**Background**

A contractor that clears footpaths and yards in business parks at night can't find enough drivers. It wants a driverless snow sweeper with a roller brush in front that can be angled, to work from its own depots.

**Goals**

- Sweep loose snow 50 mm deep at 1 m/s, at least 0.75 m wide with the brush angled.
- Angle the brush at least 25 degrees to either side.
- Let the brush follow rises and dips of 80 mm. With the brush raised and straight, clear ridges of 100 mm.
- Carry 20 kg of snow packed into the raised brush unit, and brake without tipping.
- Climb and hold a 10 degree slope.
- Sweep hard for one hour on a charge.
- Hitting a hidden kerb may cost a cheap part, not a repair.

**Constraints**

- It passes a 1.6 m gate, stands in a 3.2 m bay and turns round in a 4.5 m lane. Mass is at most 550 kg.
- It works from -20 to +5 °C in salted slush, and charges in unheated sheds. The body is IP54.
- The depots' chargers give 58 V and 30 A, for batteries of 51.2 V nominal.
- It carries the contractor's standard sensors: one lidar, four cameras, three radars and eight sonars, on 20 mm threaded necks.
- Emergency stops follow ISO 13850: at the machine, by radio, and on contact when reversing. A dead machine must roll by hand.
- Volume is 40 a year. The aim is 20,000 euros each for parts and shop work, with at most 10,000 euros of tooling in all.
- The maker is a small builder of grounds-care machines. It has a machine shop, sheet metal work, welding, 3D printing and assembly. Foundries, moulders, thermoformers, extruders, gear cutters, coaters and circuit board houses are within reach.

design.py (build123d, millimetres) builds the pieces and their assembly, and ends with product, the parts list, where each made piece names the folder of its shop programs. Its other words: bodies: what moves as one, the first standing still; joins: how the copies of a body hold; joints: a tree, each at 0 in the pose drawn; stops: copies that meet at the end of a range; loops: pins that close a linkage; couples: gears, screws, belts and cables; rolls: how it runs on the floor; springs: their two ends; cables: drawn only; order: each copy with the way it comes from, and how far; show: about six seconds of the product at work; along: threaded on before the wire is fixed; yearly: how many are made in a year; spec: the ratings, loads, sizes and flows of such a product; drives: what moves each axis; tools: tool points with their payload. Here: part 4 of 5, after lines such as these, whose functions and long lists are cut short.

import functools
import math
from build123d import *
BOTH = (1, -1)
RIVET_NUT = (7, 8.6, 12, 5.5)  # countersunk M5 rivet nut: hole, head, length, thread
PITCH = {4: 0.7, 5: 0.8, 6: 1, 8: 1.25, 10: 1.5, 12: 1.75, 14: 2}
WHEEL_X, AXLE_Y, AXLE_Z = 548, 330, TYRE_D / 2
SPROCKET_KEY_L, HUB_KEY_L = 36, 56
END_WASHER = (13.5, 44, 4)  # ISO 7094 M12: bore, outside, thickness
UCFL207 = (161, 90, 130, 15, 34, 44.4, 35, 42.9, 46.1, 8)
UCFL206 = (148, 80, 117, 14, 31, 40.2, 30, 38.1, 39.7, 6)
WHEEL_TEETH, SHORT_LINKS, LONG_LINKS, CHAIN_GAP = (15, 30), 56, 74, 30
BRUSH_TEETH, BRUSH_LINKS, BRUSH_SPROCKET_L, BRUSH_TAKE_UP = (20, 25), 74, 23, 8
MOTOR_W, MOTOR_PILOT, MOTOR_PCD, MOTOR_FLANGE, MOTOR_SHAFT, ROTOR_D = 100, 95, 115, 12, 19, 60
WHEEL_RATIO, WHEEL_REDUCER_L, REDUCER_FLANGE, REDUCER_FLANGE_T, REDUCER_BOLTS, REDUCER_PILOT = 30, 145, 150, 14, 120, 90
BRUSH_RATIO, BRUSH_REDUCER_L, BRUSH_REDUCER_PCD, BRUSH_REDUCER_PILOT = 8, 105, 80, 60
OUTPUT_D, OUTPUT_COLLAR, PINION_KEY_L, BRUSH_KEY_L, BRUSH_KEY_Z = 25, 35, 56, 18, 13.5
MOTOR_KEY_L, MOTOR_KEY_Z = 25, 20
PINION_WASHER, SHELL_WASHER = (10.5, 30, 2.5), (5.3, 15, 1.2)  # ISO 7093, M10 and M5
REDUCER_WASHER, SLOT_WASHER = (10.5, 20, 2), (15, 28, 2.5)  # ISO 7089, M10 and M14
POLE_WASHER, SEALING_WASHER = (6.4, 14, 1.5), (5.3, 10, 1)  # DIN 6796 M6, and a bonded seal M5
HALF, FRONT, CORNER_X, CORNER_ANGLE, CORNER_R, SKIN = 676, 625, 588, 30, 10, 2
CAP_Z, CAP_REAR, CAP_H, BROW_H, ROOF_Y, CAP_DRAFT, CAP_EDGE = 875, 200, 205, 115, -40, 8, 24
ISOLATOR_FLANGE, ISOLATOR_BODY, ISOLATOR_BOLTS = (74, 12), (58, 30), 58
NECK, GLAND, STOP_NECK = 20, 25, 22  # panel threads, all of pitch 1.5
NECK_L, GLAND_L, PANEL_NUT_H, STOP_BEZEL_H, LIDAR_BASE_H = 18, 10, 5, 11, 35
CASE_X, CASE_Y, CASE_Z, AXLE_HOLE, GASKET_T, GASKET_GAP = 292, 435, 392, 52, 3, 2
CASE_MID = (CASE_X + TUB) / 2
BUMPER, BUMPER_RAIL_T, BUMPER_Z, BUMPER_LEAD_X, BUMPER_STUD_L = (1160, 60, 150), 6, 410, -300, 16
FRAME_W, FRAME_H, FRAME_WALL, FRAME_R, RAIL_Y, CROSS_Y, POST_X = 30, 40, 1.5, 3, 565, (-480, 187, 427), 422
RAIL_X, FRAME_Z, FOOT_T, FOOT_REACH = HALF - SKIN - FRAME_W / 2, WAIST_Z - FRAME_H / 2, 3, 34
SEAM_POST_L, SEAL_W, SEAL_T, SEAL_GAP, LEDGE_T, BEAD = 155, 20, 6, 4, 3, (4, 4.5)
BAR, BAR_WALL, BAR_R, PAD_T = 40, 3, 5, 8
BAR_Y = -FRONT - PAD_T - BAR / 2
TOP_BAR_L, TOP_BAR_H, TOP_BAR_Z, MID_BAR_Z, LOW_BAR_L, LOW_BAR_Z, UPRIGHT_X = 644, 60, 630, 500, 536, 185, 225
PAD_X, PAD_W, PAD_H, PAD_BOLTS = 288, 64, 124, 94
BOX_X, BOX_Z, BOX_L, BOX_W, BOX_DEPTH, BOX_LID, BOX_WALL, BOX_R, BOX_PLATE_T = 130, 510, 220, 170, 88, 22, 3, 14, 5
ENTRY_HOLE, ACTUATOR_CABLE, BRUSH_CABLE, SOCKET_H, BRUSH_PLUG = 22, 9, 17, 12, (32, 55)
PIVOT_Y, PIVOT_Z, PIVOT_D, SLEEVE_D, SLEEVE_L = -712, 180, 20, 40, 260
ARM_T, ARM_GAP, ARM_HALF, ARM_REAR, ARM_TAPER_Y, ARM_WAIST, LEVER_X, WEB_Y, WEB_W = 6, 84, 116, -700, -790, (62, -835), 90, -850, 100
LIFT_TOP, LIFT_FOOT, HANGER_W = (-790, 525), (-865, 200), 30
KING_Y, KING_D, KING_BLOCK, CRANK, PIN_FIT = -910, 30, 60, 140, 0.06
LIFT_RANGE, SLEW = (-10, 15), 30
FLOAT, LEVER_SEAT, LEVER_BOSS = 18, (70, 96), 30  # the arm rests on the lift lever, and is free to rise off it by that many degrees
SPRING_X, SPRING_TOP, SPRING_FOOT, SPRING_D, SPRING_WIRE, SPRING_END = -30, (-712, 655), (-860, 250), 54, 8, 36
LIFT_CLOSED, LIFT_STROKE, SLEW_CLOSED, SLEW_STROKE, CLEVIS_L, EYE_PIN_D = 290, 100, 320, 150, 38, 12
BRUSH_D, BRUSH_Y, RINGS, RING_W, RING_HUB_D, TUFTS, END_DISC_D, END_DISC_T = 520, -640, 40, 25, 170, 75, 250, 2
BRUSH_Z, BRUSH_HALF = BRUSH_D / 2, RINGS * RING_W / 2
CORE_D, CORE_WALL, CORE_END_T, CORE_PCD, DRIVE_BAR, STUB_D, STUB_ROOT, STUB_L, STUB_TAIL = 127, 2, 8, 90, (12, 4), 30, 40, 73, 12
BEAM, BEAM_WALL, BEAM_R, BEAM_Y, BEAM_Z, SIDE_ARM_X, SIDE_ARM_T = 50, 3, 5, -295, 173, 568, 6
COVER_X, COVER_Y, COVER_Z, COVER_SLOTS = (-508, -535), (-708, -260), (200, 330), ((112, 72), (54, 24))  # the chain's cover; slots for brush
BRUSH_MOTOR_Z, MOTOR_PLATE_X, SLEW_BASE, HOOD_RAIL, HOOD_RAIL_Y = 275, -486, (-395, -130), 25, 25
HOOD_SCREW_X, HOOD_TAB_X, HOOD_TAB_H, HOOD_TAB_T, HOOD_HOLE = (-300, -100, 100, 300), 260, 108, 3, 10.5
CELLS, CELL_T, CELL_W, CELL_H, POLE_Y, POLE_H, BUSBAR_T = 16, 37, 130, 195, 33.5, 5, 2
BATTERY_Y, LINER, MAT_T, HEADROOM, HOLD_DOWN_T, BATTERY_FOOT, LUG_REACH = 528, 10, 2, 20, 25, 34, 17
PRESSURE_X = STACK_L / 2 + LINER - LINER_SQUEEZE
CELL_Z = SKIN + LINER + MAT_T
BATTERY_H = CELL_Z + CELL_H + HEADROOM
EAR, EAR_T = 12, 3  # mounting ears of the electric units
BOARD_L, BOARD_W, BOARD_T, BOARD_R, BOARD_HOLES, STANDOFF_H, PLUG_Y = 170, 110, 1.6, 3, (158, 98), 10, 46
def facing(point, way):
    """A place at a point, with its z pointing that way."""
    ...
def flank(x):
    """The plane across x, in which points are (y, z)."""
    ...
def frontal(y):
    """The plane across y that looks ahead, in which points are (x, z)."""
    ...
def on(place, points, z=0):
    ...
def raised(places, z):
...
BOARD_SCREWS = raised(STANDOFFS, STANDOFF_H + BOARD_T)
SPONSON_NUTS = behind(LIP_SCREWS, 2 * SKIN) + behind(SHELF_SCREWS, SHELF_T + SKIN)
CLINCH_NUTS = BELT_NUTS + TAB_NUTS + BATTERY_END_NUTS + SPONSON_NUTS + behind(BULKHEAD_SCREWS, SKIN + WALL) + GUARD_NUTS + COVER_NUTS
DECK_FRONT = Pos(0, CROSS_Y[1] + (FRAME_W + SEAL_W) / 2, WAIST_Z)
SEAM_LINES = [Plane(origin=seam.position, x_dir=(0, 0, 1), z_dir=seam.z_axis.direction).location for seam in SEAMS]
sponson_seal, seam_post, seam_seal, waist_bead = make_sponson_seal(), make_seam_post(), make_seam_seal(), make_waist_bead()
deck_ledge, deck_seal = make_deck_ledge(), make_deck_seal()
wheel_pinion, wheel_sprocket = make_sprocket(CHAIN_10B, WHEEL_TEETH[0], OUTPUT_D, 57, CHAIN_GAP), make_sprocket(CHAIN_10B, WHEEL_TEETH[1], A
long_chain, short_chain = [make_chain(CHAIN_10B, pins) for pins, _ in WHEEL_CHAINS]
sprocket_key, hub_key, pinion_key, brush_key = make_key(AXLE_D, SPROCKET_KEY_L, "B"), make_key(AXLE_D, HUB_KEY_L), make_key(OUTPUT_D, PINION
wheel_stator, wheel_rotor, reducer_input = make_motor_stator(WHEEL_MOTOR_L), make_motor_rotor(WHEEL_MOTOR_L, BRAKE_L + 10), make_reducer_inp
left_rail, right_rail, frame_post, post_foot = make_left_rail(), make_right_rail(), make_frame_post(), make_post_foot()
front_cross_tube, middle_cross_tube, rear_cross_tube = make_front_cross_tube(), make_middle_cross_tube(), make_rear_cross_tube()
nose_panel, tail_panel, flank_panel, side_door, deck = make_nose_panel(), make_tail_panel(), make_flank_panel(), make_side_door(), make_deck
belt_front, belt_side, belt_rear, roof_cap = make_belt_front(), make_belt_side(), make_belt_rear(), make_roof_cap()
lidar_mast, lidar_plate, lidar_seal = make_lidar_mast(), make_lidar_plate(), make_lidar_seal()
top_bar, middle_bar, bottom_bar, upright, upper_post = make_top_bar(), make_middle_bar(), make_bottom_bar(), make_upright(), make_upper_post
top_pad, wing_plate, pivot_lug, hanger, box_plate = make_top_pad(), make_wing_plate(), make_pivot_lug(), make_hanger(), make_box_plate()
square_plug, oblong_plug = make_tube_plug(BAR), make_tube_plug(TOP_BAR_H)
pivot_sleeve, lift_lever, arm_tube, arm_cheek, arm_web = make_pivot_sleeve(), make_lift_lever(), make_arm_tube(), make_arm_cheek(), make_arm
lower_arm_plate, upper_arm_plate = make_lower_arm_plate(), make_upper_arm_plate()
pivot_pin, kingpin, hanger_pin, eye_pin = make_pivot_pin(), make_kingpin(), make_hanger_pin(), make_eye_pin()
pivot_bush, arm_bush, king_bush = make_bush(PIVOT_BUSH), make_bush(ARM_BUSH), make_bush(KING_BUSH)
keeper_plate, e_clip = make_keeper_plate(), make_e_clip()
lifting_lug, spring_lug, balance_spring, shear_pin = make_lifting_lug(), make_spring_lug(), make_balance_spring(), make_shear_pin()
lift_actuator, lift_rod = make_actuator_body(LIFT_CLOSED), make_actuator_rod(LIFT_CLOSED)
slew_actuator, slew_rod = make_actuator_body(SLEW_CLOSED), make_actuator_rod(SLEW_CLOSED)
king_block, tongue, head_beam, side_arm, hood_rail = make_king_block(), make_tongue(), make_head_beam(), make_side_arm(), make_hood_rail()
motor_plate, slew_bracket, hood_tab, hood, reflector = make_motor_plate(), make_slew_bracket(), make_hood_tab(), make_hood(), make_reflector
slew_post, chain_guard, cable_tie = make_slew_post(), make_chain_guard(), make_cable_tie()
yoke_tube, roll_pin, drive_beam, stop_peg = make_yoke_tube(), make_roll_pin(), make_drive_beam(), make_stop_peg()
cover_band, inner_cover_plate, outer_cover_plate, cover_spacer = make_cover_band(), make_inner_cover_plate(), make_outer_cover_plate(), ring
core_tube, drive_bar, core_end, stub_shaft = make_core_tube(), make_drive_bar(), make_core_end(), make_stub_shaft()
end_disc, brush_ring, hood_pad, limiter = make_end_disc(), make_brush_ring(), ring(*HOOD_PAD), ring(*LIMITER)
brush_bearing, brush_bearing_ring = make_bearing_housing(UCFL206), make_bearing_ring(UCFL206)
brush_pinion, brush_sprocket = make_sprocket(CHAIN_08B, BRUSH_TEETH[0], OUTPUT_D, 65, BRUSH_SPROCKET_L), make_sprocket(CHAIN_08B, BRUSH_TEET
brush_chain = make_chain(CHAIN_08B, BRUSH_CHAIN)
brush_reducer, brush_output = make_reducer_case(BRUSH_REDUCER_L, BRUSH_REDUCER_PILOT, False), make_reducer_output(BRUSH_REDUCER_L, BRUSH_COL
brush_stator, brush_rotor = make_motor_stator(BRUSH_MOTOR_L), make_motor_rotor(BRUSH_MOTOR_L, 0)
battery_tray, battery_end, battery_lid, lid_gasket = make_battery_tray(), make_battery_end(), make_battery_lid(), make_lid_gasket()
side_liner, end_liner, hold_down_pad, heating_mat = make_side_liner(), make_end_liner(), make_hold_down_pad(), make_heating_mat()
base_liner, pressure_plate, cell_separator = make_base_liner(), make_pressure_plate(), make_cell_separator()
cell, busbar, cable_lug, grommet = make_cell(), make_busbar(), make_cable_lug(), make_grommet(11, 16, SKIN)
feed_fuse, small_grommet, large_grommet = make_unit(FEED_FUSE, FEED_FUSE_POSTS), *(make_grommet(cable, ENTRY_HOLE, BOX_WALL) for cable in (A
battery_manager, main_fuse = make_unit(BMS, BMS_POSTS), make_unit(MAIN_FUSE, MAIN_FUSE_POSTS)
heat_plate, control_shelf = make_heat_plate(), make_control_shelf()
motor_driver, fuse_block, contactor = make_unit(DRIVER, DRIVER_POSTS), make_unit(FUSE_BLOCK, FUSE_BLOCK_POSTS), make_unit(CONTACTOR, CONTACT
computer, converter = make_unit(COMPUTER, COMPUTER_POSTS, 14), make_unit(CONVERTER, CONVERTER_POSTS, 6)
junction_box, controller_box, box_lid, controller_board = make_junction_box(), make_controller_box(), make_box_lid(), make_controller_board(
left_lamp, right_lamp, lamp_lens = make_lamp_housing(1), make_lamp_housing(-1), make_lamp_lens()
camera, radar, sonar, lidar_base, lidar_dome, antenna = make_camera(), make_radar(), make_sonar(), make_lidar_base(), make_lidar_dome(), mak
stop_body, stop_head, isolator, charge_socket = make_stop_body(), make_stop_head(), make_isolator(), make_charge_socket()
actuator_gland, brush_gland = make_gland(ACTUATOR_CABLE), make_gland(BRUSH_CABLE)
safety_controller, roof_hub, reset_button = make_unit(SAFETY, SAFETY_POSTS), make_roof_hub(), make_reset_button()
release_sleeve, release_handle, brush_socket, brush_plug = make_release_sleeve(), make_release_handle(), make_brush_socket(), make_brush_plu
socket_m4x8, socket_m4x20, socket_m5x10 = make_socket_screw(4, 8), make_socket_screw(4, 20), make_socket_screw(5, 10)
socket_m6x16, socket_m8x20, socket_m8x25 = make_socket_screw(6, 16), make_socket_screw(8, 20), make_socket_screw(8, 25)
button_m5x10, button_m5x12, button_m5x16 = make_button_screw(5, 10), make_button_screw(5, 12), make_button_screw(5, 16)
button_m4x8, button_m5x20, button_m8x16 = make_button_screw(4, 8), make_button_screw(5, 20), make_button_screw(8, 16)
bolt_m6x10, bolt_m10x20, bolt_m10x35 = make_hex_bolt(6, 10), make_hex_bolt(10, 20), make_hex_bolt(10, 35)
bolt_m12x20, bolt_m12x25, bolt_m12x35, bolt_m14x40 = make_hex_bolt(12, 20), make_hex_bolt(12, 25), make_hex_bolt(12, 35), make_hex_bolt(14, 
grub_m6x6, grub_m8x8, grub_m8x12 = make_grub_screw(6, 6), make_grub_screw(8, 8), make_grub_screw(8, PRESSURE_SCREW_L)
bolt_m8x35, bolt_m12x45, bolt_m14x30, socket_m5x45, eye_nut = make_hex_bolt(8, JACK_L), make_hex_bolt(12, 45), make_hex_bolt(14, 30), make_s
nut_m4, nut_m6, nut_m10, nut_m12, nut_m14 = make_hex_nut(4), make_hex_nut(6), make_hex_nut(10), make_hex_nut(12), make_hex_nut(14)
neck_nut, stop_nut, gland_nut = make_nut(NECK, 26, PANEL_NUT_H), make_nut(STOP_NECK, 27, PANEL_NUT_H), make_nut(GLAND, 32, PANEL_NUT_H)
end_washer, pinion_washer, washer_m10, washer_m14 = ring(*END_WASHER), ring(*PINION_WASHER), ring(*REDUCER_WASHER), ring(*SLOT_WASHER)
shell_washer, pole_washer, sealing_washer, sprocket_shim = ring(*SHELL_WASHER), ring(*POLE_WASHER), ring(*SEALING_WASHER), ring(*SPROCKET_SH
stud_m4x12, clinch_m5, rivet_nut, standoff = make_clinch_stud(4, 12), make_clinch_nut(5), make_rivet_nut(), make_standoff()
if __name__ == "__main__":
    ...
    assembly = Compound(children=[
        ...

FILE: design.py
        *[place * socket_m8x25 for place in MOTOR_SCREWS],  # Motor screw
        *[place * key_place(OUTPUT_D, PINION_COLLAR + CHAIN_GAP - 0.5) * pinion_key for place in WHEEL_REDUCERS],  # Pinion key
        *[place * wheel_pinion for place in PINIONS],  # Wheel pinion
        *[place * pinion_washer for place in PINION_ENDS],  # Pinion washer
        *[place * bolt_m10x20 for place in raised(PINION_ENDS, PINION_WASHER[2])],  # Pinion bolt
        *[place * bolt_m10x35 for place in REDUCER_BOLT_PLACES],  # Reducer bolt
        *[place * washer_m10 for place in REDUCER_WASHERS],  # Reducer washer
        *[place * nut_m10 for place in raised(REDUCER_WASHERS, REDUCER_WASHER[2])],  # Reducer nut
        *[place * long_chain for place in both_sides(flank(CHAIN_X[0]) * Pos(*MOTOR_AT))],  # Long chain
        *[place * short_chain for place in both_sides(flank(CHAIN_X[1]) * Pos(*MOTOR_AT))],  # Short chain

        Pos(RAIL_X, 0, FRAME_Z) * left_rail,  # Left rail-1
        Pos(-RAIL_X, 0, FRAME_Z) * right_rail,  # Right rail-1
        Pos(0, CROSS_Y[0], FRAME_Z) * front_cross_tube,  # Front cross tube-1
        Pos(0, CROSS_Y[1], FRAME_Z) * middle_cross_tube,  # Middle cross tube-1
        Pos(0, CROSS_Y[2], FRAME_Z) * rear_cross_tube,  # Rear cross tube-1
        *[place * STANDING * frame_post for place in raised(POSTS, FOOT_T + POST_L / 2)],  # Frame post
        *[place * post_foot for place in POSTS],  # Post foot
        *[place * seam_post for place in raised(SEAM_LINES, -FRAME_W / 2)],  # Seam post
        *[place * seam_seal for place in SEAM_LINES],  # Seam seal
        DECK_FRONT * Pos(0, 0, -SEAL_GAP - LEDGE_T / 2) * deck_ledge,  # Deck ledge-1
        DECK_FRONT * Pos(0, 0, -SEAL_T) * deck_seal,  # Deck seal-1
        *[place * socket_m6x16 for place in FRAME_BOLTS],  # Foot bolt
        *[place * nut_m6 for place in FRAME_NUTS],  # Foot nut
        Location() * nose_panel,  # Nose panel-1
        Location() * tail_panel,  # Tail panel-1
        *[place * flank_panel for place in FLANKS],  # Flank panel
        *[place * side_door for place in FLANKS],  # Side door
        Location() * deck,  # Deck-1
        Location() * belt_front,  # Belt front-1
        *[place * belt_side for place in BELT_SIDES],  # Belt side
        Location() * belt_rear,  # Belt rear-1
        Location() * waist_bead,  # Waist bead-1
        *[place * sealing_washer for place in PANEL_SCREWS + FRAME_SCREWS + BOX_WASHERS],  # Sealing washer
        *[place * button_m5x10 for place in raised(PANEL_SCREWS, SEALING_WASHER[2])],  # Panel screw
        *[place * button_m5x16 for place in raised(FRAME_SCREWS, SEALING_WASHER[2])],  # Frame screw
        *[place * rivet_nut for place in HOOD_RIVET_NUTS + FRAME_RIVET_NUTS],  # Rivet nut
        *[place * clinch_m5 for place in CLINCH_NUTS],  # Clinch nut
        CAP * roof_cap,  # Roof cap-1
        *[place * shell_washer for place in SHELL_WASHERS],  # Shell washer
        *[place * button_m5x12 for place in raised(CAP_SCREWS, SHELL_WASHER[2])],  # Cap screw

        LAMPS[0] * left_lamp,  # Left headlamp-1
        LAMPS[1] * right_lamp,  # Right headlamp-1
        LAMP_LENSES[0] * lamp_lens,  # Left lamp lens-1
        LAMP_LENSES[1] * lamp_lens,  # Right lamp lens-1
        *[place * camera for place in CAMERAS],  # Camera
        Plane(origin=MAST_FOOT, x_dir=MAST_RUN, z_dir=(-1, 0, 0)).location * lidar_mast,  # Lidar mast-1
        LIDAR_SEAT * lidar_plate,  # Lidar plate-1
        LIDAR_SEAT * lidar_seal,  # Lidar seal-1
        LIDAR_SEAT * lidar_base,  # Lidar-1
        LIDAR_SEAT * Pos(0, 0, LIDAR_BASE_H) * lidar_dome,  # Lidar dome-1
        ROOF_HUB_PLACE * roof_hub,  # Roof hub-1
        ANTENNA * antenna,  # Satellite antenna-1
        *[place * radar for place in (*RADARS, TAIL_RADAR)],  # Radar
        *[place * sonar for place in SONARS + TAIL_SONARS],  # Sonar
        *[place * neck_nut for place in NECK_NUTS],  # Sensor nut
        *[place * stop_body for place in STOPS + FRONT_STOPS],  # Stop button
        *[place * stop_head for place in raised(STOPS + FRONT_STOPS, STOP_BEZEL_H)],  # Stop mushroom
        *[place * stop_nut for place in behind([*STOPS, RESET, *FRONT_STOPS], SKIN)],  # Stop nut
        RESET * reset_button,  # Reset button-1
        RELEASE * release_sleeve,  # Release sleeve-1
        RELEASE * Pos(0, 0, 8) * release_handle,  # Release handle-1
        ISOLATOR * isolator,  # Isolator-1
        *[place * socket_m4x20 for place in ISOLATOR_SCREWS],  # Isolator screw
        *[place * nut_m4 for place in behind(ISOLATOR_SCREWS, ISOLATOR_FLANGE[1] + SKIN)],  # Isolator nut
        CHARGE_SOCKET * charge_socket,  # Charge socket-1
        *[place * actuator_gland for place in NOSE_GLANDS[:2] + BOX_GLANDS[:2]],  # Actuator cable gland
        NOSE_GLANDS[2] * brush_gland,  # Brush cable gland-1
        BOX_GLANDS[2] * brush_socket,  # Brush socket-1
        BOX_GLANDS[2] * Pos(0, 0, SOCKET_H) * brush_plug,  # Brush plug-1
        *[place * gland_nut for place in GLAND_NUTS],  # Gland nut

        Pos(0, BAR_Y, TOP_BAR_Z) * top_bar,  # Top bar-1
        Pos(0, BAR_Y, MID_BAR_Z) * middle_bar,  # Middle bar-1
        Pos(0, BAR_Y, LOW_BAR_Z) * bottom_bar,  # Bottom bar-1
        *[Pos(k * UPRIGHT_X, BAR_Y, (MID_BAR_Z + LOW_BAR_Z) / 2) * STANDING * upright for k in (1, -1, 0)],  # Upright
        Pos(0, BAR_Y, (TOP_BAR_Z - TOP_BAR_H / 2 + MID_BAR_Z + BAR / 2) / 2) * STANDING * upper_post,  # Upper post-1
        *[PAD_PLANE * Pos(side * PAD_X, TOP_BAR_Z) * top_pad for side in BOTH],  # Top pad
        *[PAD_PLANE * Rot(0, turn, 0) * wing_plate for turn in (0, 180)],  # Wing plate
        *[PIVOT * Pos(0, 0, side * (LUG_X + PAD_T / 2)) * pivot_lug for side in BOTH],  # Pivot lug
        *[flank(side * (HANGER_X + ARM_T / 2) - LEVER_X) * Pos(*LIFT_TOP) * hanger for side in BOTH],  # Hanger
        BOX * box_plate,  # Box plate-1
        flank(SPRING_X) * lifting_lug,  # Lifting lug-1
        *[place * square_plug for ends in TUBE_ENDS for place in ends],  # Square plug
        *[place * oblong_plug for place in TOP_BAR_ENDS],  # Oblong plug
        *[place * bolt_m12x35 for place in HITCH_BOLTS],  # Hitch bolt
        *[place * nut_m12 for place in HITCH_NUTS],  # Hitch nut
        BOX * junction_box,  # Junction box-1
        *[place * small_grommet for place in BOX_GROMMETS[:2]],  # Small box grommet
        BOX_GROMMETS[2] * large_grommet,  # Large box grommet-1
        *[place * socket_m5x10 for place in raised(BOX_WASHERS, SEALING_WASHER[2])],  # Box screw
        BOX_LIDS[0] * box_lid,  # Junction box lid-1
        *[place * socket_m4x20 for place in BOX_LID_SCREWS],  # Lid screw

        PIVOT * pivot_sleeve,  # Pivot sleeve-1
        PIVOT * Pos(0, 0, -LEVER_X) * lift_lever,  # Lift lever-1
        ARM_TUBE * arm_tube,  # Arm tube-1
        *[place * arm_bush for place in ARM_BUSHES],  # Arm bush
        *[PIVOT * Pos(0, 0, side * CHEEK_X) * arm_cheek for side in BOTH],  # Arm cheek
        flank(SPRING_X) * Pos(*SPRING_FOOT) * spring_lug,  # Spring lug-1
        SPRING_EYES[0] * balance_spring,  # Balance spring-1
        KING * Pos(0, 0, ARM_BOTTOM - ARM_T) * lower_arm_plate,  # Lower arm plate-1
        KING * Pos(0, 0, ARM_TOP) * upper_arm_plate,  # Upper arm plate-1
        frontal(WEB_Y) * Pos(0, PIVOT_Z) * arm_web,  # Arm web-1
        *[place * pivot_bush for place in PIVOT_BUSHES],  # Pivot bush
        PIVOT_PIN * pivot_pin,  # Pivot pin-1
        KINGPIN * kingpin,  # Kingpin-1
        *[place * keeper_plate for place in KEEPERS],  # Keeper plate
        *[place * bolt_m6x10 for place in KEEPER_SCREWS],  # Keeper screw
        LIFT_EYES[0] * lift_actuator,  # Lift actuator-1
        LIFT_EYES[1] * lift_rod,  # Lift rod-1
        SLEW_EYES[0] * slew_actuator,  # Slew actuator-1
        SLEW_EYES[1] * slew_rod,  # Slew rod-1
        HANGER_PIN * hanger_pin,  # Hanger pin-1
        SHEAR_PIN * shear_pin,  # Shear pin-1
        *[place * eye_pin for place in EYE_PINS],  # Eye pin
        *[place * e_clip for place in E_CLIPS],  # E-clip

        *[place * king_block for place in KING_BLOCKS],  # King block
        *[place * king_bush for place in KING_BUSHES],  # King bush
        HEAD * Pos(0, -(KING_BLOCK + TONGUE_L) / 2, BEAM_Z) * Rot(0, 0, 90) * tongue,  # Tongue-1
        HEAD * YOKE * yoke_tube,  # Yoke tube-1
        ROLL_END * Pos(0, 0, -ROLL_GRIP) * roll_pin,  # Roll pin-1
        ROLL_END * end_washer,  # Roll washer-1
        ROLL_END * Pos(0, 0, END_WASHER[2]) * bolt_m12x25,  # Roll bolt-1
        *[HEAD * place * stop_peg for place in STOP_PEGS],  # Stop peg
        HEAD * Pos(SIDE_ARM_X - BEAM_L[0] / 2, BEAM_Y, BEAM_Z) * head_beam,  # Head beam-1
        HEAD * Pos(BEAM_L[1] / 2 - SIDE_ARM_X, BEAM_Y, BEAM_Z) * drive_beam,  # Drive beam-1
        *[HEAD * TILTED * flank(side * (SIDE_ARM_X + SIDE_ARM_T / 2)) * side_arm for side in BOTH],  # Side arm
        HEAD * HOOD_RAIL_PLACE * hood_rail,  # Hood rail-1
        HEAD * flank(MOTOR_PLATE_X) * Pos(*BRUSH_MOTOR_AT) * motor_plate,  # Motor plate-1
        HEAD * Pos(*SLEW_BASE, SLEW_Z) * slew_bracket,  # Slew bracket-1
        HEAD * SLEW_POST * STANDING * slew_post,  # Slew post-1
        HEAD * chain_guard,  # Chain guard-1
        *[HEAD * place * button_m5x16 for place in GUARD_SCREWS],  # Guard screw
        HEAD * cover_band,  # Cover band-1
        HEAD * flank(COVER_X[0] - SKIN) * inner_cover_plate,  # Inner cover plate-1
        HEAD * flank(COVER_X[1]) * outer_cover_plate,  # Outer cover plate-1
        *[place * cover_spacer for place in COVER_SPACERS],  # Cover spacer
        *[HEAD * place * socket_m5x45 for place in COVER_SCREWS],  # Cover screw
        HEAD * TIE * cable_tie,  # Cable tie-1
        *[HEAD * Pos(side * HOOD_TAB_X, 0, 0) * hood_tab for side in BOTH],  # Hood tab
        *[place * hood_pad for place in HOOD_PADS],  # Hood pad
        *[place * limiter for place in HOOD_PADS],  # Hood sleeve
        SHELL * hood,  # Hood-1
        *[place * button_m5x20 for place in raised(ROOF_SCREWS, SHELL_WASHER[2])],  # Hood screw
        *[place * button_m5x16 for place in raised(TAB_SCREWS, SHELL_WASHER[2])],  # Tab screw

        *[SHELL * place * reflector for place in REFLECTORS],  # Reflector

        DRIVE_REDUCERS[2] * brush_reducer,  # Brush reducer-1
        DRIVE_REDUCERS[2] * brush_output,  # Brush reducer output-1
        DRIVE_MOTORS[2] * reducer_input,  # Brush reducer input-1
        DRIVE_MOTORS[2] * brush_stator,  # Brush motor-1
        DRIVE_MOTORS[2] * brush_rotor,  # Brush rotor-1
        *[place * socket_m8x20 for place in BRUSH_REDUCER_SCREWS],  # Brush reducer screw
        *[place * brush_key for place in BRUSH_KEYS],  # Brush key
        HEAD * BRUSH_PINION * Pos(0, 0, BRUSH_CHAIN_X) * OVER * brush_pinion,  # Brush pinion-1
        ROLLER * Pos(0, 0, BRUSH_CHAIN_X) * OVER * brush_sprocket,  # Brush sprocket-1
        ROLLER * Pos(0, 0, BRUSH_SHIM_X) * sprocket_shim,  # Sprocket shim-1
        HEAD * BRUSH_PINION * Pos(0, 0, BRUSH_CHAIN_X) * brush_chain,  # Brush chain-1
        *[place * brush_bearing for place in ROLLER_BEARINGS],  # Brush bearing
        *[place * brush_bearing_ring for place in ROLLER_BEARINGS],  # Brush bearing ring
        ROLLER * core_tube,  # Core tube-1
        *[ROLLER * side * Pos((CORE_D + DRIVE_BAR[1]) / 2, 0, 0) * drive_bar for side in SIDES],  # Drive bar
        *[place * core_end for place in raised(ROLLER_ENDS, BRUSH_HALF)],  # Core end
        *[place * stub_shaft for place in raised(ROLLER_ENDS, BRUSH_HALF - CORE_END_T)],  # Stub shaft
        *[ROLLER * Pos(0, 0, (k + 0.5) * RING_W - BRUSH_HALF) * SIDES[k % 2] * brush_ring for k in range(RINGS)],  # Brush ring
        *[place * end_disc for place in raised(ROLLER_ENDS, BRUSH_HALF)],  # End disc
        *[place * button_m8x16 for place in END_DISC_SCREWS],  # End disc screw

        *[BATTERY * side * battery_tray for side in SIDES],  # Battery tray
        *[BATTERY * side * battery_end for side in SIDES],  # Battery end
        BATTERY * Pos(0, 0, SKIN) * base_liner,  # Base liner-1
        BATTERY * Pos(0, 0, SKIN + LINER) * heating_mat,  # Heating mat-1
        *[BATTERY * side * frontal(-CELL_W / 2) * Pos(0, CELL_Z + CELL_H / 2) * side_liner for side in SIDES],  # Side liner
        *[BATTERY * place * end_liner for place in raised(STACK_ENDS, PRESSURE_X - LINER)],  # End liner
        *[BATTERY * place * pressure_plate for place in raised(STACK_ENDS, PRESSURE_X)],  # Pressure plate
        *[BATTERY * place * grub_m8x12 for place in STACK_SCREWS],  # Pressure screw
        *[BATTERY * place * cell_separator for x in CELL_X[:-1] for place in raised(STACK_ENDS[:1], x + CELL_T / 2)],  # Cell separator
        *[BATTERY * Pos(x, 0, CELL_Z) * cell for x in CELL_X],  # Cell
        *[BATTERY * place * busbar for place in BUSBARS],  # Busbar
        *[BATTERY * place * cable_lug for place in CELL_LUGS],  # Cable lug
        *[place * pole_washer for place in POLE_WASHERS],  # Pole washer
        *[place * bolt_m6x10 for place in raised(POLE_WASHERS, POLE_WASHER[2])],  # Pole screw
        BATTERY * Pos(0, 0, BATTERY_H - GASKET_T - HOLD_DOWN_T) * hold_down_pad,  # Hold-down pad-1
        BATTERY * Pos(0, 0, BATTERY_H) * lid_gasket,  # Lid gasket-1
        BATTERY * battery_lid,  # Battery lid-1
        *[place * stud_m4x12 for place in raised(LID_NUTS, -EAR_T - SKIN)],  # Lid stud
        *[place * nut_m4 for place in LID_NUTS],  # Lid nut
        *[BATTERY * place * button_m5x10 for place in BATTERY_LID_SCREWS],  # Battery lid screw
        *[BATTERY * place * grommet for place in GROMMETS],  # Grommet
        BATTERY * BMS_PLACE * battery_manager,  # Battery manager-1
        BATTERY * MAIN_FUSE_PLACE * main_fuse,  # Main fuse-1

        POWER * heat_plate,  # Heat plate-1
        CONTROL * control_shelf,  # Control shelf-1
        *[place * button_m5x12 for place in SHELF_SCREWS],  # Shelf screw
        *[place * motor_driver for place in DRIVERS[:2]],  # Motor driver
        DRIVERS[2] * motor_driver,  # Brush driver-1
        FUSE_BLOCK_PLACE * fuse_block,  # Fuse block-1
        *[place * contactor for place in CONTACTORS],  # Contactor
        SAFETY_PLACE * safety_controller,  # Safety controller-1
        FEED_FUSE_PLACE * feed_fuse,  # Feed fuse-1
        COMPUTER_PLACE * computer,  # Computer-1
        CONVERTER_PLACE * converter,  # Converter-1
        *[place * socket_m4x8 for place in UNIT_SCREWS + BOARD_SCREWS],  # Unit screw
        CONTROLLER * controller_box,  # Controller box-1
        *[place * standoff for place in STANDOFFS],  # Standoff
        BOARD * controller_board,  # Controller board-1
        BOX_LIDS[1] * box_lid,  # Controller lid-1
    ])


# ---------------------------------------------------------------- product

STEEL, STRONG_STEEL, PANEL = "mild steel S235", "structural steel S355", "aluminium 5052-H32"
WHITE, BLACK, GREY, ZINC = "white paint", "black paint", "dark grey paint", "zinc steel"


def made(material, finish, *names):
    return {name: {"folder": name.lower().replace(" ", "_").replace("-", "_"), "material": material, "finish": finish} for name in names}


def bought(title, material, finish, grams, **more):
    return {"bought": title, "material": material, "finish": finish, "grams": grams, **more}


def xyz(vector):
    return [round(value, 3) for value in Vector(vector)]


def out_of(place):
    return xyz(place.z_axis.direction)


def threads(places, diameter, depth, male=False):
    return [{"male": male, "d": diameter, "pitch": PITCH.get(diameter, 1.5), "from": xyz(place.position), "to": xyz((place * Pos(0, 0, -depth)).position)} for place in places]


def fitting(title, finish, grams, diameter=NECK, length=NECK_L):
    return bought(title, "PA6", finish, grams, threads=threads([Location()], diameter, length, male=True))


def panel_nut(diameter):
    return bought(f"panel nut M{diameter}x1.5", "PA6", "black plastic", 3, threads=threads([OVER], diameter, PANEL_NUT_H))


def motor_face(length):
    return threads(behind(on(Location(), circle_of_four(MOTOR_PCD)), length), 8, 18)


WHEEL = "wheel 18 x 8.50-10, tubeless knobbed tyre on a 7 x 10 steel rim, 4 x 100"
WHEEL_REDUCER = "planetary reducer 115 frame, 30:1, 200 N m, with flange"
WHEEL_MOTOR = "brushless servo motor 100 frame, 48 V 1 kW 3000 rpm, 3.2 N m (6.4 peak), with 24 V spring brake of 2.5 N m, hand release and encoder"
BRUSH_GEARBOX = "planetary reducer 100 frame, 8:1, 120 N m"
BRUSH_DRIVE = "brushless motor 100 frame, 48 V 2 kW 3000 rpm, 6.4 N m (12.8 peak), with Hall sensors, IP65"
LIFT_ACTUATOR = "self-locking linear actuator 24 V 4 A, 6 kN (12 kN at rest), 5 mm/s, stroke 100, with end switches and potentiometer, IP66"
SLEW_ACTUATOR = "self-locking linear actuator 24 V 4 A, 2.5 kN (5 kN at rest), 14 mm/s, stroke 150, with end switches and potentiometer, IP66"
LIDAR_UNIT, STOP_UNIT = "dome lidar 360 deg, 24 V 7 W, Ethernet, IP67", "emergency stop button 22 mm, latching, 2 NC, 24 V 6 A, IP66"
YELLOW_BOX, GREY_BOX = "junction box 220 x 170 x 110, IP66, with terminal row", "enclosure 220 x 170 x 110, IP65, with membrane entries"
BUMPER_UNIT, RELEASE_UNIT = "safety bumper 1160 x 60 x 150, two channels, on an aluminium rail, IP65", "twist-to-lock T handle with two Bowden cables and a switch, 2 NC, 24 V, IP67"
HEAD_CONNECTOR = "keyed circular connector, 3 x 70 A and 6 signal pins, IP67"
BOX_THREADS = threads(on(Pos(0, 0, BOX_DEPTH), LID_SCREWS_AT), 4, 14)

pieces = {
    **made(STEEL, GREY, "Floor", "Tub wall", "Front bulkhead", "Stern plate", "Case wall", "Left sponson", "Right sponson"),
    **made(STEEL, GREY, "Case rib", "Jack block", "Counterweight", "Lidar mast", "Lidar plate"),
    **made(STEEL, BLACK, "Lifting lug", "Spring lug", "Lift lever", "Arm tube", "Yoke tube", "Drive beam", "Stop peg"),
    **made(STRONG_STEEL, BLACK, "Roll pin"),
    **made("aluminium 6061-T6", "aluminium", "Shear pin"),
    **made(PANEL, BLACK, "Cover band", "Inner cover plate", "Outer cover plate"),
    **made(STEEL, GREY, "Left rail", "Right rail", "Front cross tube", "Middle cross tube", "Rear cross tube", "Frame post", "Seam post", "Post foot", "Deck ledge"),
    **made(STEEL, GREY, "Battery tray", "Battery end", "Battery lid"),
    **made(STEEL, BLACK, "Top bar", "Middle bar", "Bottom bar", "Upright", "Upper post", "Top pad", "Wing plate", "Pivot lug", "Hanger", "Box plate"),
    **made(STEEL, BLACK, "Pivot sleeve", "Arm cheek", "Lower arm plate", "Upper arm plate", "Arm web"),
    **made(STEEL, BLACK, "King block", "Tongue", "Head beam"),
    **made("structural steel S700MC", BLACK, "Side arm"),
    **made(STEEL, BLACK, "Hood rail", "Motor plate", "Slew post", "Slew bracket", "Hood tab", "Chain guard"),
    **made(STEEL, BLACK, "Core tube", "Drive bar", "Core end", "Stub shaft", "End disc"),
    **made(STEEL, ZINC, "Axle spacer", "Keeper plate", "Bearing strap"),
    **made("steel C45", ZINC, "Axle", "Hub", "Pivot pin", "Kingpin", "Hanger pin", "Eye pin"),
    **made(PANEL, WHITE, "Nose panel", "Tail panel", "Flank panel", "Side door", "Deck", "Belt front", "Belt side", "Belt rear"),
    **made(PANEL, "aluminium", "Case lid", "Heat plate", "Control shelf", "Pressure plate"),
    **made("ASA", "white plastic", "Roof cap", "Hood"),
    **made("foam", "black foam", "Case gasket", "Lid gasket", "Side liner", "End liner", "Base liner", "Hold-down pad", "Lidar seal"),
    **made("FR4", "green plastic", "Controller board"),

    "Tyre": bought(WHEEL, "rubber", "black rubber", 5400),
    "Rim": bought(WHEEL, STEEL, "light grey paint", 4200),
    "Axle bearing": bought("flange bearing unit UCFL207, sealed, with grub screws", "cast iron", GREY, 1034),
    "Axle bearing ring": bought("flange bearing unit UCFL207, sealed, with grub screws", "bearing steel 100Cr6", "steel", 216, threads=threads(grubs(UCFL207), UCFL207[9], UCFL207[9])),
    "Brush bearing": bought("flange bearing unit UCFL206, sealed, with grub screws", "cast iron", BLACK, 790),
    "Brush bearing ring": bought("flange bearing unit UCFL206, sealed, with grub screws", "bearing steel 100Cr6", "steel", 140, threads=threads(grubs(UCFL206), UCFL206[9], UCFL206[9])),
    "Wheel pinion": bought("sprocket 10B-1, 15 teeth, bore 25 H7 with keyway", "steel C45", "blackened steel", 540),
    "Wheel sprocket": bought("sprocket 10B-1, 30 teeth, bore 35 H7 with keyway, hub faced to length", "steel C45", "blackened steel", 2400),
    "Brush pinion": bought("sprocket 08B-1, 20 teeth, bore 25 H7 with keyway, hub faced to length", "steel C45", "blackened steel", 650),
    "Brush sprocket": bought("sprocket 08B-1, 25 teeth, bore 30 H7 with keyway, hub faced to length", "steel C45", "blackened steel", 830),
    "Long chain": bought(f"roller chain 10B-1, {LONG_LINKS} links", "steel C45", "steel", 1110),
    "Short chain": bought(f"roller chain 10B-1, {SHORT_LINKS} links", "steel C45", "steel", 840),
    "Brush chain": bought(f"roller chain 08B-1, {BRUSH_LINKS} links, nickel plated", "steel C45", "steel", 650),
    "Sprocket key": bought(f"parallel key DIN 6885 B 10x8x{SPROCKET_KEY_L}", "steel C45", "steel", 23),
    "Hub key": bought(f"parallel key DIN 6885 A 10x8x{HUB_KEY_L}", "steel C45", "steel", 34),
    "Pinion key": bought(f"parallel key DIN 6885 A 8x7x{PINION_KEY_L}", "steel C45", "steel", 24),
    "Brush key": bought(f"parallel key DIN 6885 B 8x7x{BRUSH_KEY_L}", "steel C45", "steel", 9),
    "Motor key": bought(f"parallel key DIN 6885 A 6x6x{MOTOR_KEY_L}", "steel C45", "steel", 7),
    "Wheel reducer": bought(WHEEL_REDUCER, "cast iron", BLACK, 5200, threads=motor_face(WHEEL_REDUCER_L)),
    "Wheel reducer output": bought(WHEEL_REDUCER, "alloy steel 42CrMo4", "steel", 2900, threads=threads([Pos(0, 0, PINION_COLLAR + 2 * CHAIN_GAP - 0.5)], 10, 22)),
    "Wheel reducer input": bought(WHEEL_REDUCER, "alloy steel 42CrMo4", "steel", 340),
    "Brush reducer": bought(BRUSH_GEARBOX, "aluminium 6061-T6", BLACK, 2300, threads=motor_face(BRUSH_REDUCER_L) + threads(on(Location(), circle_of_four(BRUSH_REDUCER_PCD)), 8, 16)),
    "Brush reducer output": bought(BRUSH_GEARBOX, "alloy steel 42CrMo4", "steel", 1600, threads=threads([Pos(0, 0, BRUSH_COLLAR + BRUSH_SPROCKET_L - 0.5)], 10, 22)),
    "Brush reducer input": bought(BRUSH_GEARBOX, "alloy steel 42CrMo4", "steel", 340),
    "Wheel motor": bought(WHEEL_MOTOR, "aluminium 6061-T6", BLACK, 3300),
    "Wheel rotor": bought(WHEEL_MOTOR, "steel C45", "steel", 1700),
    "Motor brake": bought(WHEEL_MOTOR, "steel C45", BLACK, 1100),
    "Motor encoder": bought(WHEEL_MOTOR, "PA6", "black plastic", 150),
    "Brush motor": bought(BRUSH_DRIVE, "aluminium 6061-T6", BLACK, 5000),
    "Brush rotor": bought(BRUSH_DRIVE, "steel C45", "steel", 2500),
    "Lift actuator": bought(LIFT_ACTUATOR, "aluminium 6061-T6", "aluminium", 2300),
    "Lift rod": bought(LIFT_ACTUATOR, "stainless steel 304", "stainless steel", 500),
    "Slew actuator": bought(SLEW_ACTUATOR, "aluminium 6061-T6", "aluminium", 2350),
    "Slew rod": bought(SLEW_ACTUATOR, "stainless steel 304", "stainless steel", 600),
    "Balance spring": bought("extension spring 8 x 54 with screwed fork ends, 32 coils, 13.4 N/mm, 250 N initial tension, 336 free between pins", "spring steel", BLACK, 2300),
    "Tow eye": bought("eye nut DIN 582 M12", STEEL, ZINC, 160, threads=threads([OVER], 12, 11)),
    "Bumper rail": bought(BUMPER_UNIT, "aluminium 6063-T6", "aluminium", 900, threads=threads(on(Location(), BUMPER_STUDS_AT), 6, BUMPER_STUD_L, male=True)),
    "Bumper": bought(BUMPER_UNIT, "foam", "black rubber", 1200),
    "Release sleeve": fitting(RELEASE_UNIT, "black plastic", 60, GLAND),
    "Release handle": bought(RELEASE_UNIT, "PA6", "yellow plastic", 40),
    "Cover spacer": bought("spacer sleeve 10 x 5.3 x 33", "aluminium 6061-T6", "aluminium", 5),
    "Pivot bush": bought("flanged sintered bronze bush 20x26x20", "sintered bronze", "bronze", 34),
    "Arm bush": bought("flanged sintered bronze bush 40x46x32", "sintered bronze", "bronze", 100),
    "King bush": bought("flanged sintered bronze bush 30x38x30", "sintered bronze", "bronze", 99),
    "Brush ring": bought("polypropylene brush ring 127 x 520", "PP", "#e8481c plastic", 350),
    "Square plug": bought("ribbed tube plug 40 x 40 x 3", "LDPE", "black plastic", 8),
    "Oblong plug": bought("ribbed tube plug 60 x 40 x 3", "LDPE", "black plastic", 12),
    "Hood pad": bought("self-adhesive rubber washer 8 x 20 x 3.5", "rubber EPDM", "black rubber", 1),
    "Hood sleeve": bought("compression limiter 8 x 5.3 x 6", "stainless steel 304", "stainless steel", 1.3),
    "Sponson seal": bought("self-adhesive EPDM sponge tape 20 x 6", "foam", "black foam", 5),
    "Seam seal": bought("self-adhesive EPDM sponge tape 20 x 3", "foam", "black foam", 1.5),
    "Deck seal": bought("self-adhesive EPDM sponge tape 20 x 6", "foam", "black foam", 23),
    "Waist bead": bought("neutral silicone sealant", "silicone", "white rubber", 60),
    "Cable tie": bought("cable tie 7.6 x 300, weatherproof", "PA6", "black plastic", 4),
    "Reflector": bought("self-adhesive reflector strip 115 x 12", "acrylic", "#b8b4c4 plastic", 3),

    "Cell": bought("lithium iron phosphate cell 3.2 V 105 Ah, M6 poles", "aluminium 3003-H14", "blue plastic", 1980, threads=threads([Pos(0, way * POLE_Y, CELL_H + POLE_H) for way in BOTH], 6, 10)),
    "Cell separator": bought("self-adhesive epoxy glass cell separator 130 x 195 x 1", "FR4", "yellow plastic", 46),
    "Busbar": bought("flexible laminated copper cell link 200 A, 38 pitch, tinned", "copper", "tin", 22),
    "Heating mat": bought("silicone heating mat 48 V 120 W with thermostat and thermal fuse", "silicone", "orange rubber", 250),
    "Cable lug": bought("right-angle cable lug 35 mm2, M6", "copper", "tin", 14),
    "Grommet": bought("rubber grommet 11 in 16", "rubber EPDM", "black rubber", 2),
    "Small box grommet": bought(f"sealing grommet {ACTUATOR_CABLE} in {ENTRY_HOLE}, IP67", "rubber EPDM", "black rubber", 3),
    "Large box grommet": bought(f"sealing grommet {BRUSH_CABLE} in {ENTRY_HOLE}, IP67", "rubber EPDM", "black rubber", 2),
    "Battery manager": bought("battery management and protection unit 16S 200 A, with thermistors, heater output and CAN, potted", "aluminium 6061-T6", "red paint", 520),
    "Main fuse": bought("two-way fuse holder with 200 A and 40 A fuses, 80 V, IP67", "PA6-GF30", "black plastic", 240),
    "Feed fuse": bought("fuse holder with 20 A 80 V fuse, IP67", "PA6-GF30", "black plastic", 70),
    "Isolator": bought("battery isolator switch 60 V 200 A, flange mounted, M8 studs with boots, IP67", "PA6-GF30", "red plastic", 280),
    "Safety controller": bought("two-channel safety controller 24 V, with inputs for stop buttons, release handle, bumper, reset and mirror contacts, radio stop receiver and two 10 A outputs, IP65", "PA6-GF30", "yellow plastic", 480),
    "Reset button": fitting("push button 22 mm, 1 NO, 24 V, IP66", "blue plastic", 30, STOP_NECK),
    "Roof hub": bought("self-adhesive distribution box for four cameras, antenna and lamps, with keyed plugs, IP67", "PA6", "black plastic", 160),
    "Brush socket": fitting(HEAD_CONNECTOR, "black plastic", 70, GLAND, GLAND_L),
    "Brush plug": bought(HEAD_CONNECTOR, "PA6", "black plastic", 110),
    "Charge socket": fitting("charge socket 58 V 30 A, 2 poles, with cap, IP67", "black plastic", 70, GLAND),
    "Contactor": bought("sealed contactor 200 A, coil 24 V 0.3 A, with mirror contact and terminal boots", "PA6-GF30", "black plastic", 430),
    "Fuse block": bought("distribution block 200 A with three 60 A fuses, IP67", "PA6-GF30", "black plastic", 480),
    "Motor driver": bought("brushless motor driver 48 V, 50 A (100 A peak for 5 s), soft start, leaves its phases open when unpowered, CAN, IP65", "aluminium 6061-T6", "blue paint", 1100),
    "Brush driver": bought("brushless motor driver 48 V, 50 A (100 A peak for 5 s), soft start, brakes by shorting its phases when unpowered, CAN, IP65", "aluminium 6061-T6", "blue paint", 1100),
    "Converter": bought("DC converter 48 V to 24 V 20 A with input fuse, IP67", "aluminium 6061-T6", "aluminium", 900),
    "Computer": bought("fanless vehicle computer 24 V 40 W, with satellite receiver, inertial unit, radio and CAN, IP67", "aluminium 6061-T6", GREY, 1900),
    "Junction box": bought(YELLOW_BOX, "PC", "#e6a800 plastic", 620, threads=BOX_THREADS),
    "Junction box lid": bought(YELLOW_BOX, "PC", "#e6a800 plastic", 190),
    "Controller box": bought(GREY_BOX, "PC", "light grey plastic", 430, threads=BOX_THREADS),
    "Controller lid": bought(GREY_BOX, "PC", "light grey plastic", 190),
    "Left headlamp": fitting("LED headlamp 24 V 15 W, left, IP67", "#30342c plastic", 210),
    "Right headlamp": fitting("LED headlamp 24 V 15 W, right, IP67", "#30342c plastic", 210),
    "Left lamp lens": bought("LED headlamp 24 V 15 W, left, IP67", "PC", "#fffbe0 plastic", 35),
    "Right lamp lens": bought("LED headlamp 24 V 15 W, right, IP67", "PC", "#fffbe0 plastic", 35),
    "Camera": fitting("heated wide-angle camera 2 W, with panel gasket, IP69K", "#26262c plastic", 110),
    "Lidar": fitting(LIDAR_UNIT, "light grey plastic", 330),
    "Lidar dome": bought(LIDAR_UNIT, "PC", "#4a5560 plastic", 120),
    "Satellite antenna": bought("self-adhesive multi-band satellite antenna", "ABS", "white plastic", 140),
    "Radar": fitting("corner radar 77 GHz, 3 W, CAN, with panel gasket, IP69K", "#46566e plastic", 140),
    "Sonar": fitting("ultrasonic range sensor 1 W, with panel gasket, IP67", "black plastic", 40),
    "Stop button": fitting(STOP_UNIT, "yellow plastic", 45, STOP_NECK),
    "Stop mushroom": bought(STOP_UNIT, "PA6", "red plastic", 20),
    **{name: fitting(f"cable gland M25x1.5 for cable {span}, IP68", "black plastic", 22, GLAND, GLAND_L)
       for name, span in (("Actuator cable gland", "6 to 13"), ("Brush cable gland", "11 to 17"))},
    "Sensor nut": panel_nut(NECK), "Stop nut": panel_nut(STOP_NECK), "Gland nut": panel_nut(GLAND),
    "Standoff": bought("hexagon standoff M4 x 10, male and female", "brass C360", "brass", 4, threads=threads([Pos(0, 0, STANDOFF_H)], 4, 8) + threads([Location()], 4, 8, male=True)),
    "Axle end washer": bought("washer ISO 7094 M12", STEEL, ZINC, 43),
    "Pinion washer": bought("washer ISO 7093 M10", STEEL, ZINC, 12),
    "Roll washer": bought("washer ISO 7094 M12", STEEL, ZINC, 43),
    "Sprocket shim": bought("shim ring DIN 988 30x42x2", "stainless steel 304", "stainless steel", 11),
    "Shell washer": bought("washer ISO 7093 M5", "stainless steel 304", "stainless steel", 1.4),
    "Pole washer": bought("conical spring washer DIN 6796 M6", "stainless spring steel 301", "stainless steel", 1.4),
    "Sealing washer": bought("bonded sealing washer M5", "stainless steel 304", "stainless steel", 0.4),
    "Rivet nut": bought("blind rivet nut M5, countersunk head, sheet 1.5-3", STEEL, ZINC, 1.7, threads=threads([Pos(0, 0, RIVET_NUT[3] - RIVET_NUT[2])], 5, RIVET_NUT[3])),
    **{name: {"bought": f"ISO7380 M5x{length} with locking patch", "material": "stainless steel 304", "finish": "stainless steel"}
       for name, length in (("Panel screw", 10), ("Cap screw", 12), ("Tab screw", 16), ("Frame screw", 16), ("Guard screw", 16), ("Hood screw", 20))},
    **{name: {"bought": f"{size} with locking patch"} for name, size in {  # DIN 267-28, on all that turns or shakes and has no lock nut
        "Unit screw": "ISO4762 M4x8", "Box screw": "ISO4762 M5x10", "Brush reducer screw": "ISO4762 M8x20", "Motor screw": "ISO4762 M8x25",
        "Case screw": "ISO7380 M4x8", "Battery lid screw": "ISO7380 M5x10", "Shelf screw": "ISO7380 M5x12", "End disc screw": "ISO7380 M8x16",
        "Keeper screw": "ISO4017 M6x10", "Pinion bolt": "ISO4017 M10x20", "Wheel bolt": "ISO4017 M12x20", "Axle end bolt": "ISO4017 M12x25", "Bearing bolt": "ISO4017 M14x30",
        "Brush bearing bolt": "ISO4017 M14x40", "Jack screw": "ISO4017 M8x35", "Roll bolt": "ISO4017 M12x25", "Cover screw": "ISO4762 M5x45", "Weight bolt": "ISO4017 M12x45",
        "Brush grub screw": "ISO4026 M6x6", "Axle grub screw": "ISO4026 M8x8", "Pressure screw": "ISO4026 M8x12"}.items()},
    **{name: {"bought": size} for name, size in {
        "Lid screw": "ISO4762 M4x20", "Foot bolt": "ISO4762 M6x16", "Pole screw": "ISO4017 M6x10", "Reducer bolt": "ISO4017 M10x35", "Hitch bolt": "ISO4017 M12x35",
        "Isolator screw": "ISO4762 M4x20", "Isolator nut": "ISO10511 M4", "Weight nut": "ISO7040 M12",
        "Lid nut": "ISO10511 M4", "Foot nut": "ISO7040 M6", "Reducer nut": "ISO7040 M10", "Hitch nut": "ISO7040 M12", "Bearing nut": "ISO4032 M14",
        "Reducer washer": "ISO7089 M10", "Bearing washer": "ISO7089 M14", "Clinch nut": "CLINCH M5", "Lid stud": "STUD M4x12", "E-clip": "DIN6799 10"}.items()},
}


def some(name, first, last=None):
    return [f"{name}-{n}" for n in range(first, (last or first) + 1)]


def one_each(number, *names):
    return [f"{name}-{number}" for name in names]


def joined(how, first, *others):
    return [[first, other, how] for other in others]


def frame_tube(point):
    return "Left rail-1" if point.X > CORNER_X else "Right rail-1" if point.X < -CORNER_X else "Middle cross tube-1" if point.Y < CAP_REAR else "Rear cross tube-1"


CLINCHED = [*(belt for belt in ("Belt side-1", "Belt side-2", "Belt rear-1") for _ in BOTH), "Hood tab-1", "Hood tab-2", *(f"Battery end-{n}" for n in (1, 1, 2, 2)),
            *("Left sponson-1" if nut.position.X > 0 else "Right sponson-1" for nut in SPONSON_NUTS), *["Front bulkhead-1"] * len(BULKHEAD_SCREWS),
            *["Chain guard-1"] * len(GUARD_NUTS), *["Outer cover plate-1"] * len(COVER_NUTS)]
RIVETED = [*("Hood rail-1" for _ in HOOD_RIVET_NUTS), *(frame_tube(nut.position) for nut in FRAME_RIVET_NUTS)]
WHEELS = ["left front wheel", "left rear wheel", "right rear wheel", "right front wheel"]
HANDS = ["left", "right"]
ARM_WELDMENT = [*one_each(1, "Arm tube", "Lower arm plate", "Upper arm plate", "Arm web", "Spring lug"), *some("Arm cheek", 1, 2)]
YOKE_WELDMENT = one_each(1, "King block", "Tongue", "Yoke tube", "Roll pin", "Slew post", "Slew bracket", "Stop peg")
HEAD_WELDMENT = [*one_each(1, "Head beam", "Drive beam", "Hood rail", "Motor plate"), "King block-2", "Stop peg-2", *some("Side arm", 1, 2), *some("Hood tab", 1, 2)]

bodies = {
    "chassis": ["Floor-1"],
    **{wheel: [*one_each(n, "Axle", "Wheel sprocket", "Sprocket key", "Hub key", "Hub", "Rim", "Tyre"), *some("Wheel bolt", 4 * n - 3, 4 * n),
               *(copy for m in (n, n + 4) for copy in one_each(m, "Axle bearing ring", "Axle spacer", "Axle end washer", "Axle end bolt") + some("Axle grub screw", 2 * m - 1, 2 * m))]
       for n, wheel in enumerate(WHEELS, 1)},
    **{f"{hand} pinions": [*one_each(n, "Wheel reducer output", "Pinion key", "Pinion washer", "Pinion bolt"), *some("Wheel pinion", 2 * n - 1, 2 * n)] for n, hand in enumerate(HANDS, 1)},
    **{f"{hand} rotor": one_each(n, "Wheel rotor", "Wheel reducer input", "Motor key") for n, hand in enumerate(HANDS, 1)},
    "lift arm": [*ARM_WELDMENT, *some("Arm bush", 1, 2), "Kingpin-1", "Keeper plate-2", *some("Keeper screw", 3, 4), "Eye pin-1", "Eye pin-3", "E-clip-3", "E-clip-5"],
    "lift lever": ["Pivot sleeve-1", "Lift lever-1", *some("Pivot bush", 1, 2), "Eye pin-4", "E-clip-6"],
    "yoke": [*YOKE_WELDMENT, *some("King bush", 1, 2), *one_each(1, "Roll washer", "Roll bolt", "Shear pin", "Cable tie"), "E-clip-2"],
    "head": [*HEAD_WELDMENT, *some("King bush", 3, 4), "Hood-1", *some("Hood pad", 1, 6), *some("Hood sleeve", 1, 6), *some("Hood screw", 1, 4), *some("Reflector", 1, 2),
             *some("Rivet nut", 1, 4), *some("Tab screw", 1, 2), *some("Clinch nut", 7, 8), *some("Shell washer", 7, 12),
             *one_each(1, "Chain guard", "Cover band", "Inner cover plate", "Outer cover plate"), *some("Guard screw", 1, 2), *some("Cover spacer", 1, 2), *some("Cover screw", 1, 2),
             *some("Clinch nut", len(CLINCHED) - 3, len(CLINCHED)), *one_each(1, "Brush reducer", "Brush motor", "Brush chain"), *some("Motor screw", 9, 12), *some("Brush reducer screw", 1, 4),
             *some("Brush bearing", 1, 2), *(copy for name in ("Brush bearing bolt", "Bearing washer", "Bearing nut") for copy in some(name, 1, 4))],
    "brush": ["Core tube-1", "Brush sprocket-1", "Sprocket shim-1", "Brush key-2", *some("Brush ring", 1, RINGS), *some("End disc screw", 1, 8), *some("Brush grub screw", 1, 4),
              *(copy for n in (1, 2) for copy in one_each(n, "Drive bar", "Core end", "Stub shaft", "End disc", "Brush bearing ring"))],
    "brush pinion": [*one_each(1, "Brush reducer output", "Brush pinion", "Brush key"), "Pinion washer-3", "Pinion bolt-3"],
    "brush rotor": ["Brush rotor-1", "Brush reducer input-1", "Motor key-3"],
    "lift actuator": ["Lift actuator-1"], "lift rod": ["Lift rod-1"], "slew actuator": ["Slew actuator-1"], "slew rod": ["Slew rod-1"],
}

joins = [
    *joined("weld", "Floor-1", *some("Tub wall", 1, 2), *some("Case wall", 1, 2), "Front bulkhead-1", "Stern plate-1"),
    *(join for n, sponson_name in ((1, "Left sponson-1"), (2, "Right sponson-1")) for join in joined("weld", f"Tub wall-{n}", f"Case wall-{n}", sponson_name, "Front bulkhead-1", "Stern plate-1")),
    *joined("glue", "Nose panel-1", *some("Sponson seal", 1, 2)), *joined("glue", "Tail panel-1", *some("Sponson seal", 3, 4)),
    *(join for n in (1, 2) for wall, first in (("Case wall", 0), ("Tub wall", 4)) for join in joined("weld", f"{wall}-{n}", *some("Jack block", first + 2 * n - 1, first + 2 * n))),
    *(join for n in (1, 2) for join in joined("weld", f"Case wall-{n}", *some("Case rib", 2 * n - 1, 2 * n))),
    *joined("weld", "Lidar mast-1", "Front cross tube-1", "Lidar plate-1"), ["Lidar plate-1", "Lidar seal-1", "glue"],
    *joined("weld", "Left rail-1", *some("Seam post", 1, 3)), *joined("weld", "Right rail-1", *some("Seam post", 4, 6)),
    *([f"Seam post-{n}", f"Seam seal-{n}", "glue"] for n in range(1, 7)), ["Middle cross tube-1", "Deck ledge-1", "weld"], ["Deck-1", "Deck seal-1", "glue"],
    *joined("glue", "Waist bead-1", "Nose panel-1", *some("Flank panel", 1, 2)),
    *([f"Case lid-{n}", f"Case gasket-{n}", "glue"] for n in (1, 2)),
    *(join for n, tube in enumerate(("Front", "Middle", "Rear"), 1) for join in joined("weld", f"{tube} cross tube-1", "Left rail-1", "Right rail-1", f"Frame post-{n}", f"Frame post-{n + 3}")),
    *([f"Frame post-{n}", f"Post foot-{n}", "weld"] for n in range(1, 7)),
    *(join for n in (1, 2) for join in joined("weld", f"Belt side-{n}", "Belt front-1", "Belt rear-1")),
    *([sheet, f"Clinch nut-{n}", "press"] for n, sheet in enumerate(CLINCHED, 1)), *joined("press", "Battery lid-1", *some("Lid stud", 1, 8)),  # clinched: the sheet flows into a groove
    *([tube, f"Rivet nut-{n}", "crimp"] for n, tube in enumerate(RIVETED, 1)),  # pulled up behind the wall
    *joined("glue", "Roof cap-1", "Satellite antenna-1", "Roof hub-1"),
    *joined("weld", "Top bar-1", "Upper post-1", "Lifting lug-1", *some("Top pad", 1, 2), *some("Hanger", 1, 2)),
    *joined("weld", "Middle bar-1", "Upper post-1", "Box plate-1", *some("Upright", 1, 3)),
    *joined("weld", "Bottom bar-1", *some("Upright", 1, 3), *some("Pivot lug", 1, 2)),
    *([f"Upright-{n}", f"Wing plate-{n}", "weld"] for n in (1, 2)),
    *joined("press", "Top bar-1", *some("Oblong plug", 1, 2)), *joined("press", "Middle bar-1", *some("Square plug", 1, 2)), *joined("press", "Bottom bar-1", *some("Square plug", 3, 4)),
    *(join for n in (1, 2) for join in joined("weld", f"Arm cheek-{n}", "Arm tube-1", "Lower arm plate-1", "Upper arm plate-1")),
    ["Pivot sleeve-1", "Lift lever-1", "weld"], *joined("press", "Arm tube-1", *some("Arm bush", 1, 2)),
    *joined("weld", "Arm web-1", "Lower arm plate-1", "Upper arm plate-1"), ["Upper arm plate-1", "Spring lug-1", "weld"],
    *joined("press", "Pivot sleeve-1", *some("Pivot bush", 1, 2)), *([f"King block-{(n + 1) // 2}", f"King bush-{n}", "press"] for n in range(1, 5)),
    *joined("weld", "Tongue-1", "King block-1", "Yoke tube-1", "Stop peg-1"), *joined("weld", "Yoke tube-1", "Roll pin-1", "Slew post-1"),
    ["Slew post-1", "Slew bracket-1", "weld"], ["Tongue-1", "Cable tie-1", "tie"],
    *joined("weld", "Head beam-1", "King block-2", "Stop peg-2", "Side arm-1", "Hood tab-1"), *joined("weld", "Drive beam-1", "King block-2", "Motor plate-1", "Side arm-2", "Hood tab-2"),
    *joined("weld", "Cover band-1", "Inner cover plate-1", "Outer cover plate-1"),
    *joined("weld", "Hood rail-1", *some("Side arm", 1, 2)), *joined("glue", "Hood-1", *some("Reflector", 1, 2)),
    *joined("glue", "Hood rail-1", *some("Hood pad", 1, 4)), *([f"Hood tab-{n}", f"Hood pad-{n + 4}", "glue"] for n in (1, 2)),
    *joined("weld", "Core tube-1", *some("Drive bar", 1, 2), *some("Core end", 1, 2)), *([f"Core end-{n}", f"Stub shaft-{n}", "weld"] for n in (1, 2)),
    *joined("weld", "Battery tray-1", "Battery tray-2", *some("Battery end", 1, 2)), *joined("weld", "Battery tray-2", *some("Battery end", 1, 2)),
    *joined("glue", "Battery tray-1", "Base liner-1", "Side liner-2"), ["Base liner-1", "Heating mat-1", "glue"], ["Battery tray-2", "Side liner-1", "glue"],
    *([f"Cell-{n}", f"Cell separator-{n}", "glue"] for n in range(1, CELLS)),
    *([f"Pressure plate-{n}", f"End liner-{n}", "glue"] for n in (1, 2)), *joined("glue", "Lid gasket-1", "Battery lid-1", "Hold-down pad-1"),
]


def joint(name, base, moves, place, kind="hinge", **more):
    return {"name": name, "type": kind, "on": base, "moves": moves, "at": xyz(place.position), "axis": out_of(place), **more}


def pin_axis(eye):
    return eye * Rot(0, 90, 0)


LIFT_OUT, SLEW_OUT = [(eyes[1].position - eyes[0].position).length - closed for eyes, closed in ((LIFT_EYES, LIFT_CLOSED), (SLEW_EYES, SLEW_CLOSED))]

joints = [
    *(joint(wheel, "chassis", wheel, flank(place.position.X) * Pos(place.position.Y, AXLE_Z)) for wheel, place in zip(WHEELS, raised(AXLES, CASE_MID))),
    *(joint(f"{hand} {part}", "chassis", f"{hand} {part}", facing(place.position, (1, 0, 0)))
      for part, places in (("pinions", WHEEL_REDUCERS), ("rotor", WHEEL_MOTORS)) for hand, place in zip(HANDS, places)),
    joint("lift", "chassis", "lift lever", PIVOT * OVER, range=list(LIFT_RANGE)),
    joint("float", "lift lever", "lift arm", PIVOT * OVER, range=[0, FLOAT], holds_by="load"),
    joint("slew", "lift arm", "yoke", KING * Pos(0, 0, PIVOT_Z), range=[0, 2 * SLEW]),
    joint("head roll", "yoke", "head", HEAD * ROLL, range=[-round(ROLL_RANGE, 1), round(ROLL_RANGE, 1)], holds_by="load", after={"lift": LIFT_RANGE[1]}),
    joint("brush", "head", "brush", ROLLER),
    joint("brush pinion", "head", "brush pinion", DRIVE_REDUCERS[2]),
    joint("brush rotor", "head", "brush rotor", DRIVE_MOTORS[2]),
    joint("lift actuator", "chassis", "lift actuator", pin_axis(LIFT_EYES[0])),
    joint("lift rod", "lift actuator", "lift rod", LIFT_EYES[0], "slide", range=[round(-LIFT_OUT, 1), round(LIFT_STROKE - LIFT_OUT, 1)]),
    joint("slew actuator", "yoke", "slew actuator", pin_axis(SLEW_EYES[0])),
    joint("slew rod", "slew actuator", "slew rod", SLEW_EYES[0], "slide", range=[round(-SLEW_OUT, 1), round(SLEW_STROKE - SLEW_OUT, 1)]),
]

loops = [{"between": pair, "at": xyz(eye.position), "axis": out_of(pin_axis(eye))} for pair, eye in ((["lift rod", "lift lever"], LIFT_EYES[1]), (["slew rod", "lift arm"], SLEW_EYES[1]))]
stops = [*({"joint": "float", "at": at, "between": ["Lift lever-1", plate]} for at, plate in ((0, "Upper arm plate-1"), (FLOAT, "Lower arm plate-1"))),
         *({"joint": "head roll", "at": way * round(ROLL_RANGE, 1), "between": ["Stop peg-2", "Tongue-1"]} for way in BOTH)]

# To sweep, the lift actuator runs out to the end of the lift's range. The head then floats from 10 degrees down to 8 up, and rolls to lie level.
# The spring pulls 1.5 kN on 163 mm, which leaves 180 N (angled) to 260 N (straight) of the head's weight on the bristles.
springs = [{"copy": "Balance spring-1", "from": ["chassis", xyz(SPRING_EYES[0].position)], "to": ["lift arm", xyz(SPRING_EYES[1].position)]}]

couples = [
    *(couple for n, hand in enumerate(HANDS, 1) for couple in (
        {"follows": f"{hand} pinions", "drive": WHEELS[2 * n - 1], "between": [f"Wheel pinion-{2 * n}", f"Wheel sprocket-{2 * n}"], "belt": f"Short chain-{n}"},
        {"follows": WHEELS[2 * n - 2], "drive": f"{hand} pinions", "between": [f"Wheel sprocket-{2 * n - 1}", f"Wheel pinion-{2 * n - 1}"], "belt": f"Long chain-{n}"},
        {"follows": f"{hand} rotor", "drive": f"{hand} pinions", "ratio": WHEEL_RATIO, "between": one_each(n, "Wheel reducer input", "Wheel reducer output"), "unit": True})),
    {"follows": "brush pinion", "drive": "brush", "between": ["Brush pinion-1", "Brush sprocket-1"], "belt": "Brush chain-1"},
    {"follows": "brush rotor", "drive": "brush pinion", "ratio": BRUSH_RATIO, "between": one_each(1, "Brush reducer input", "Brush reducer output"), "unit": True},
]
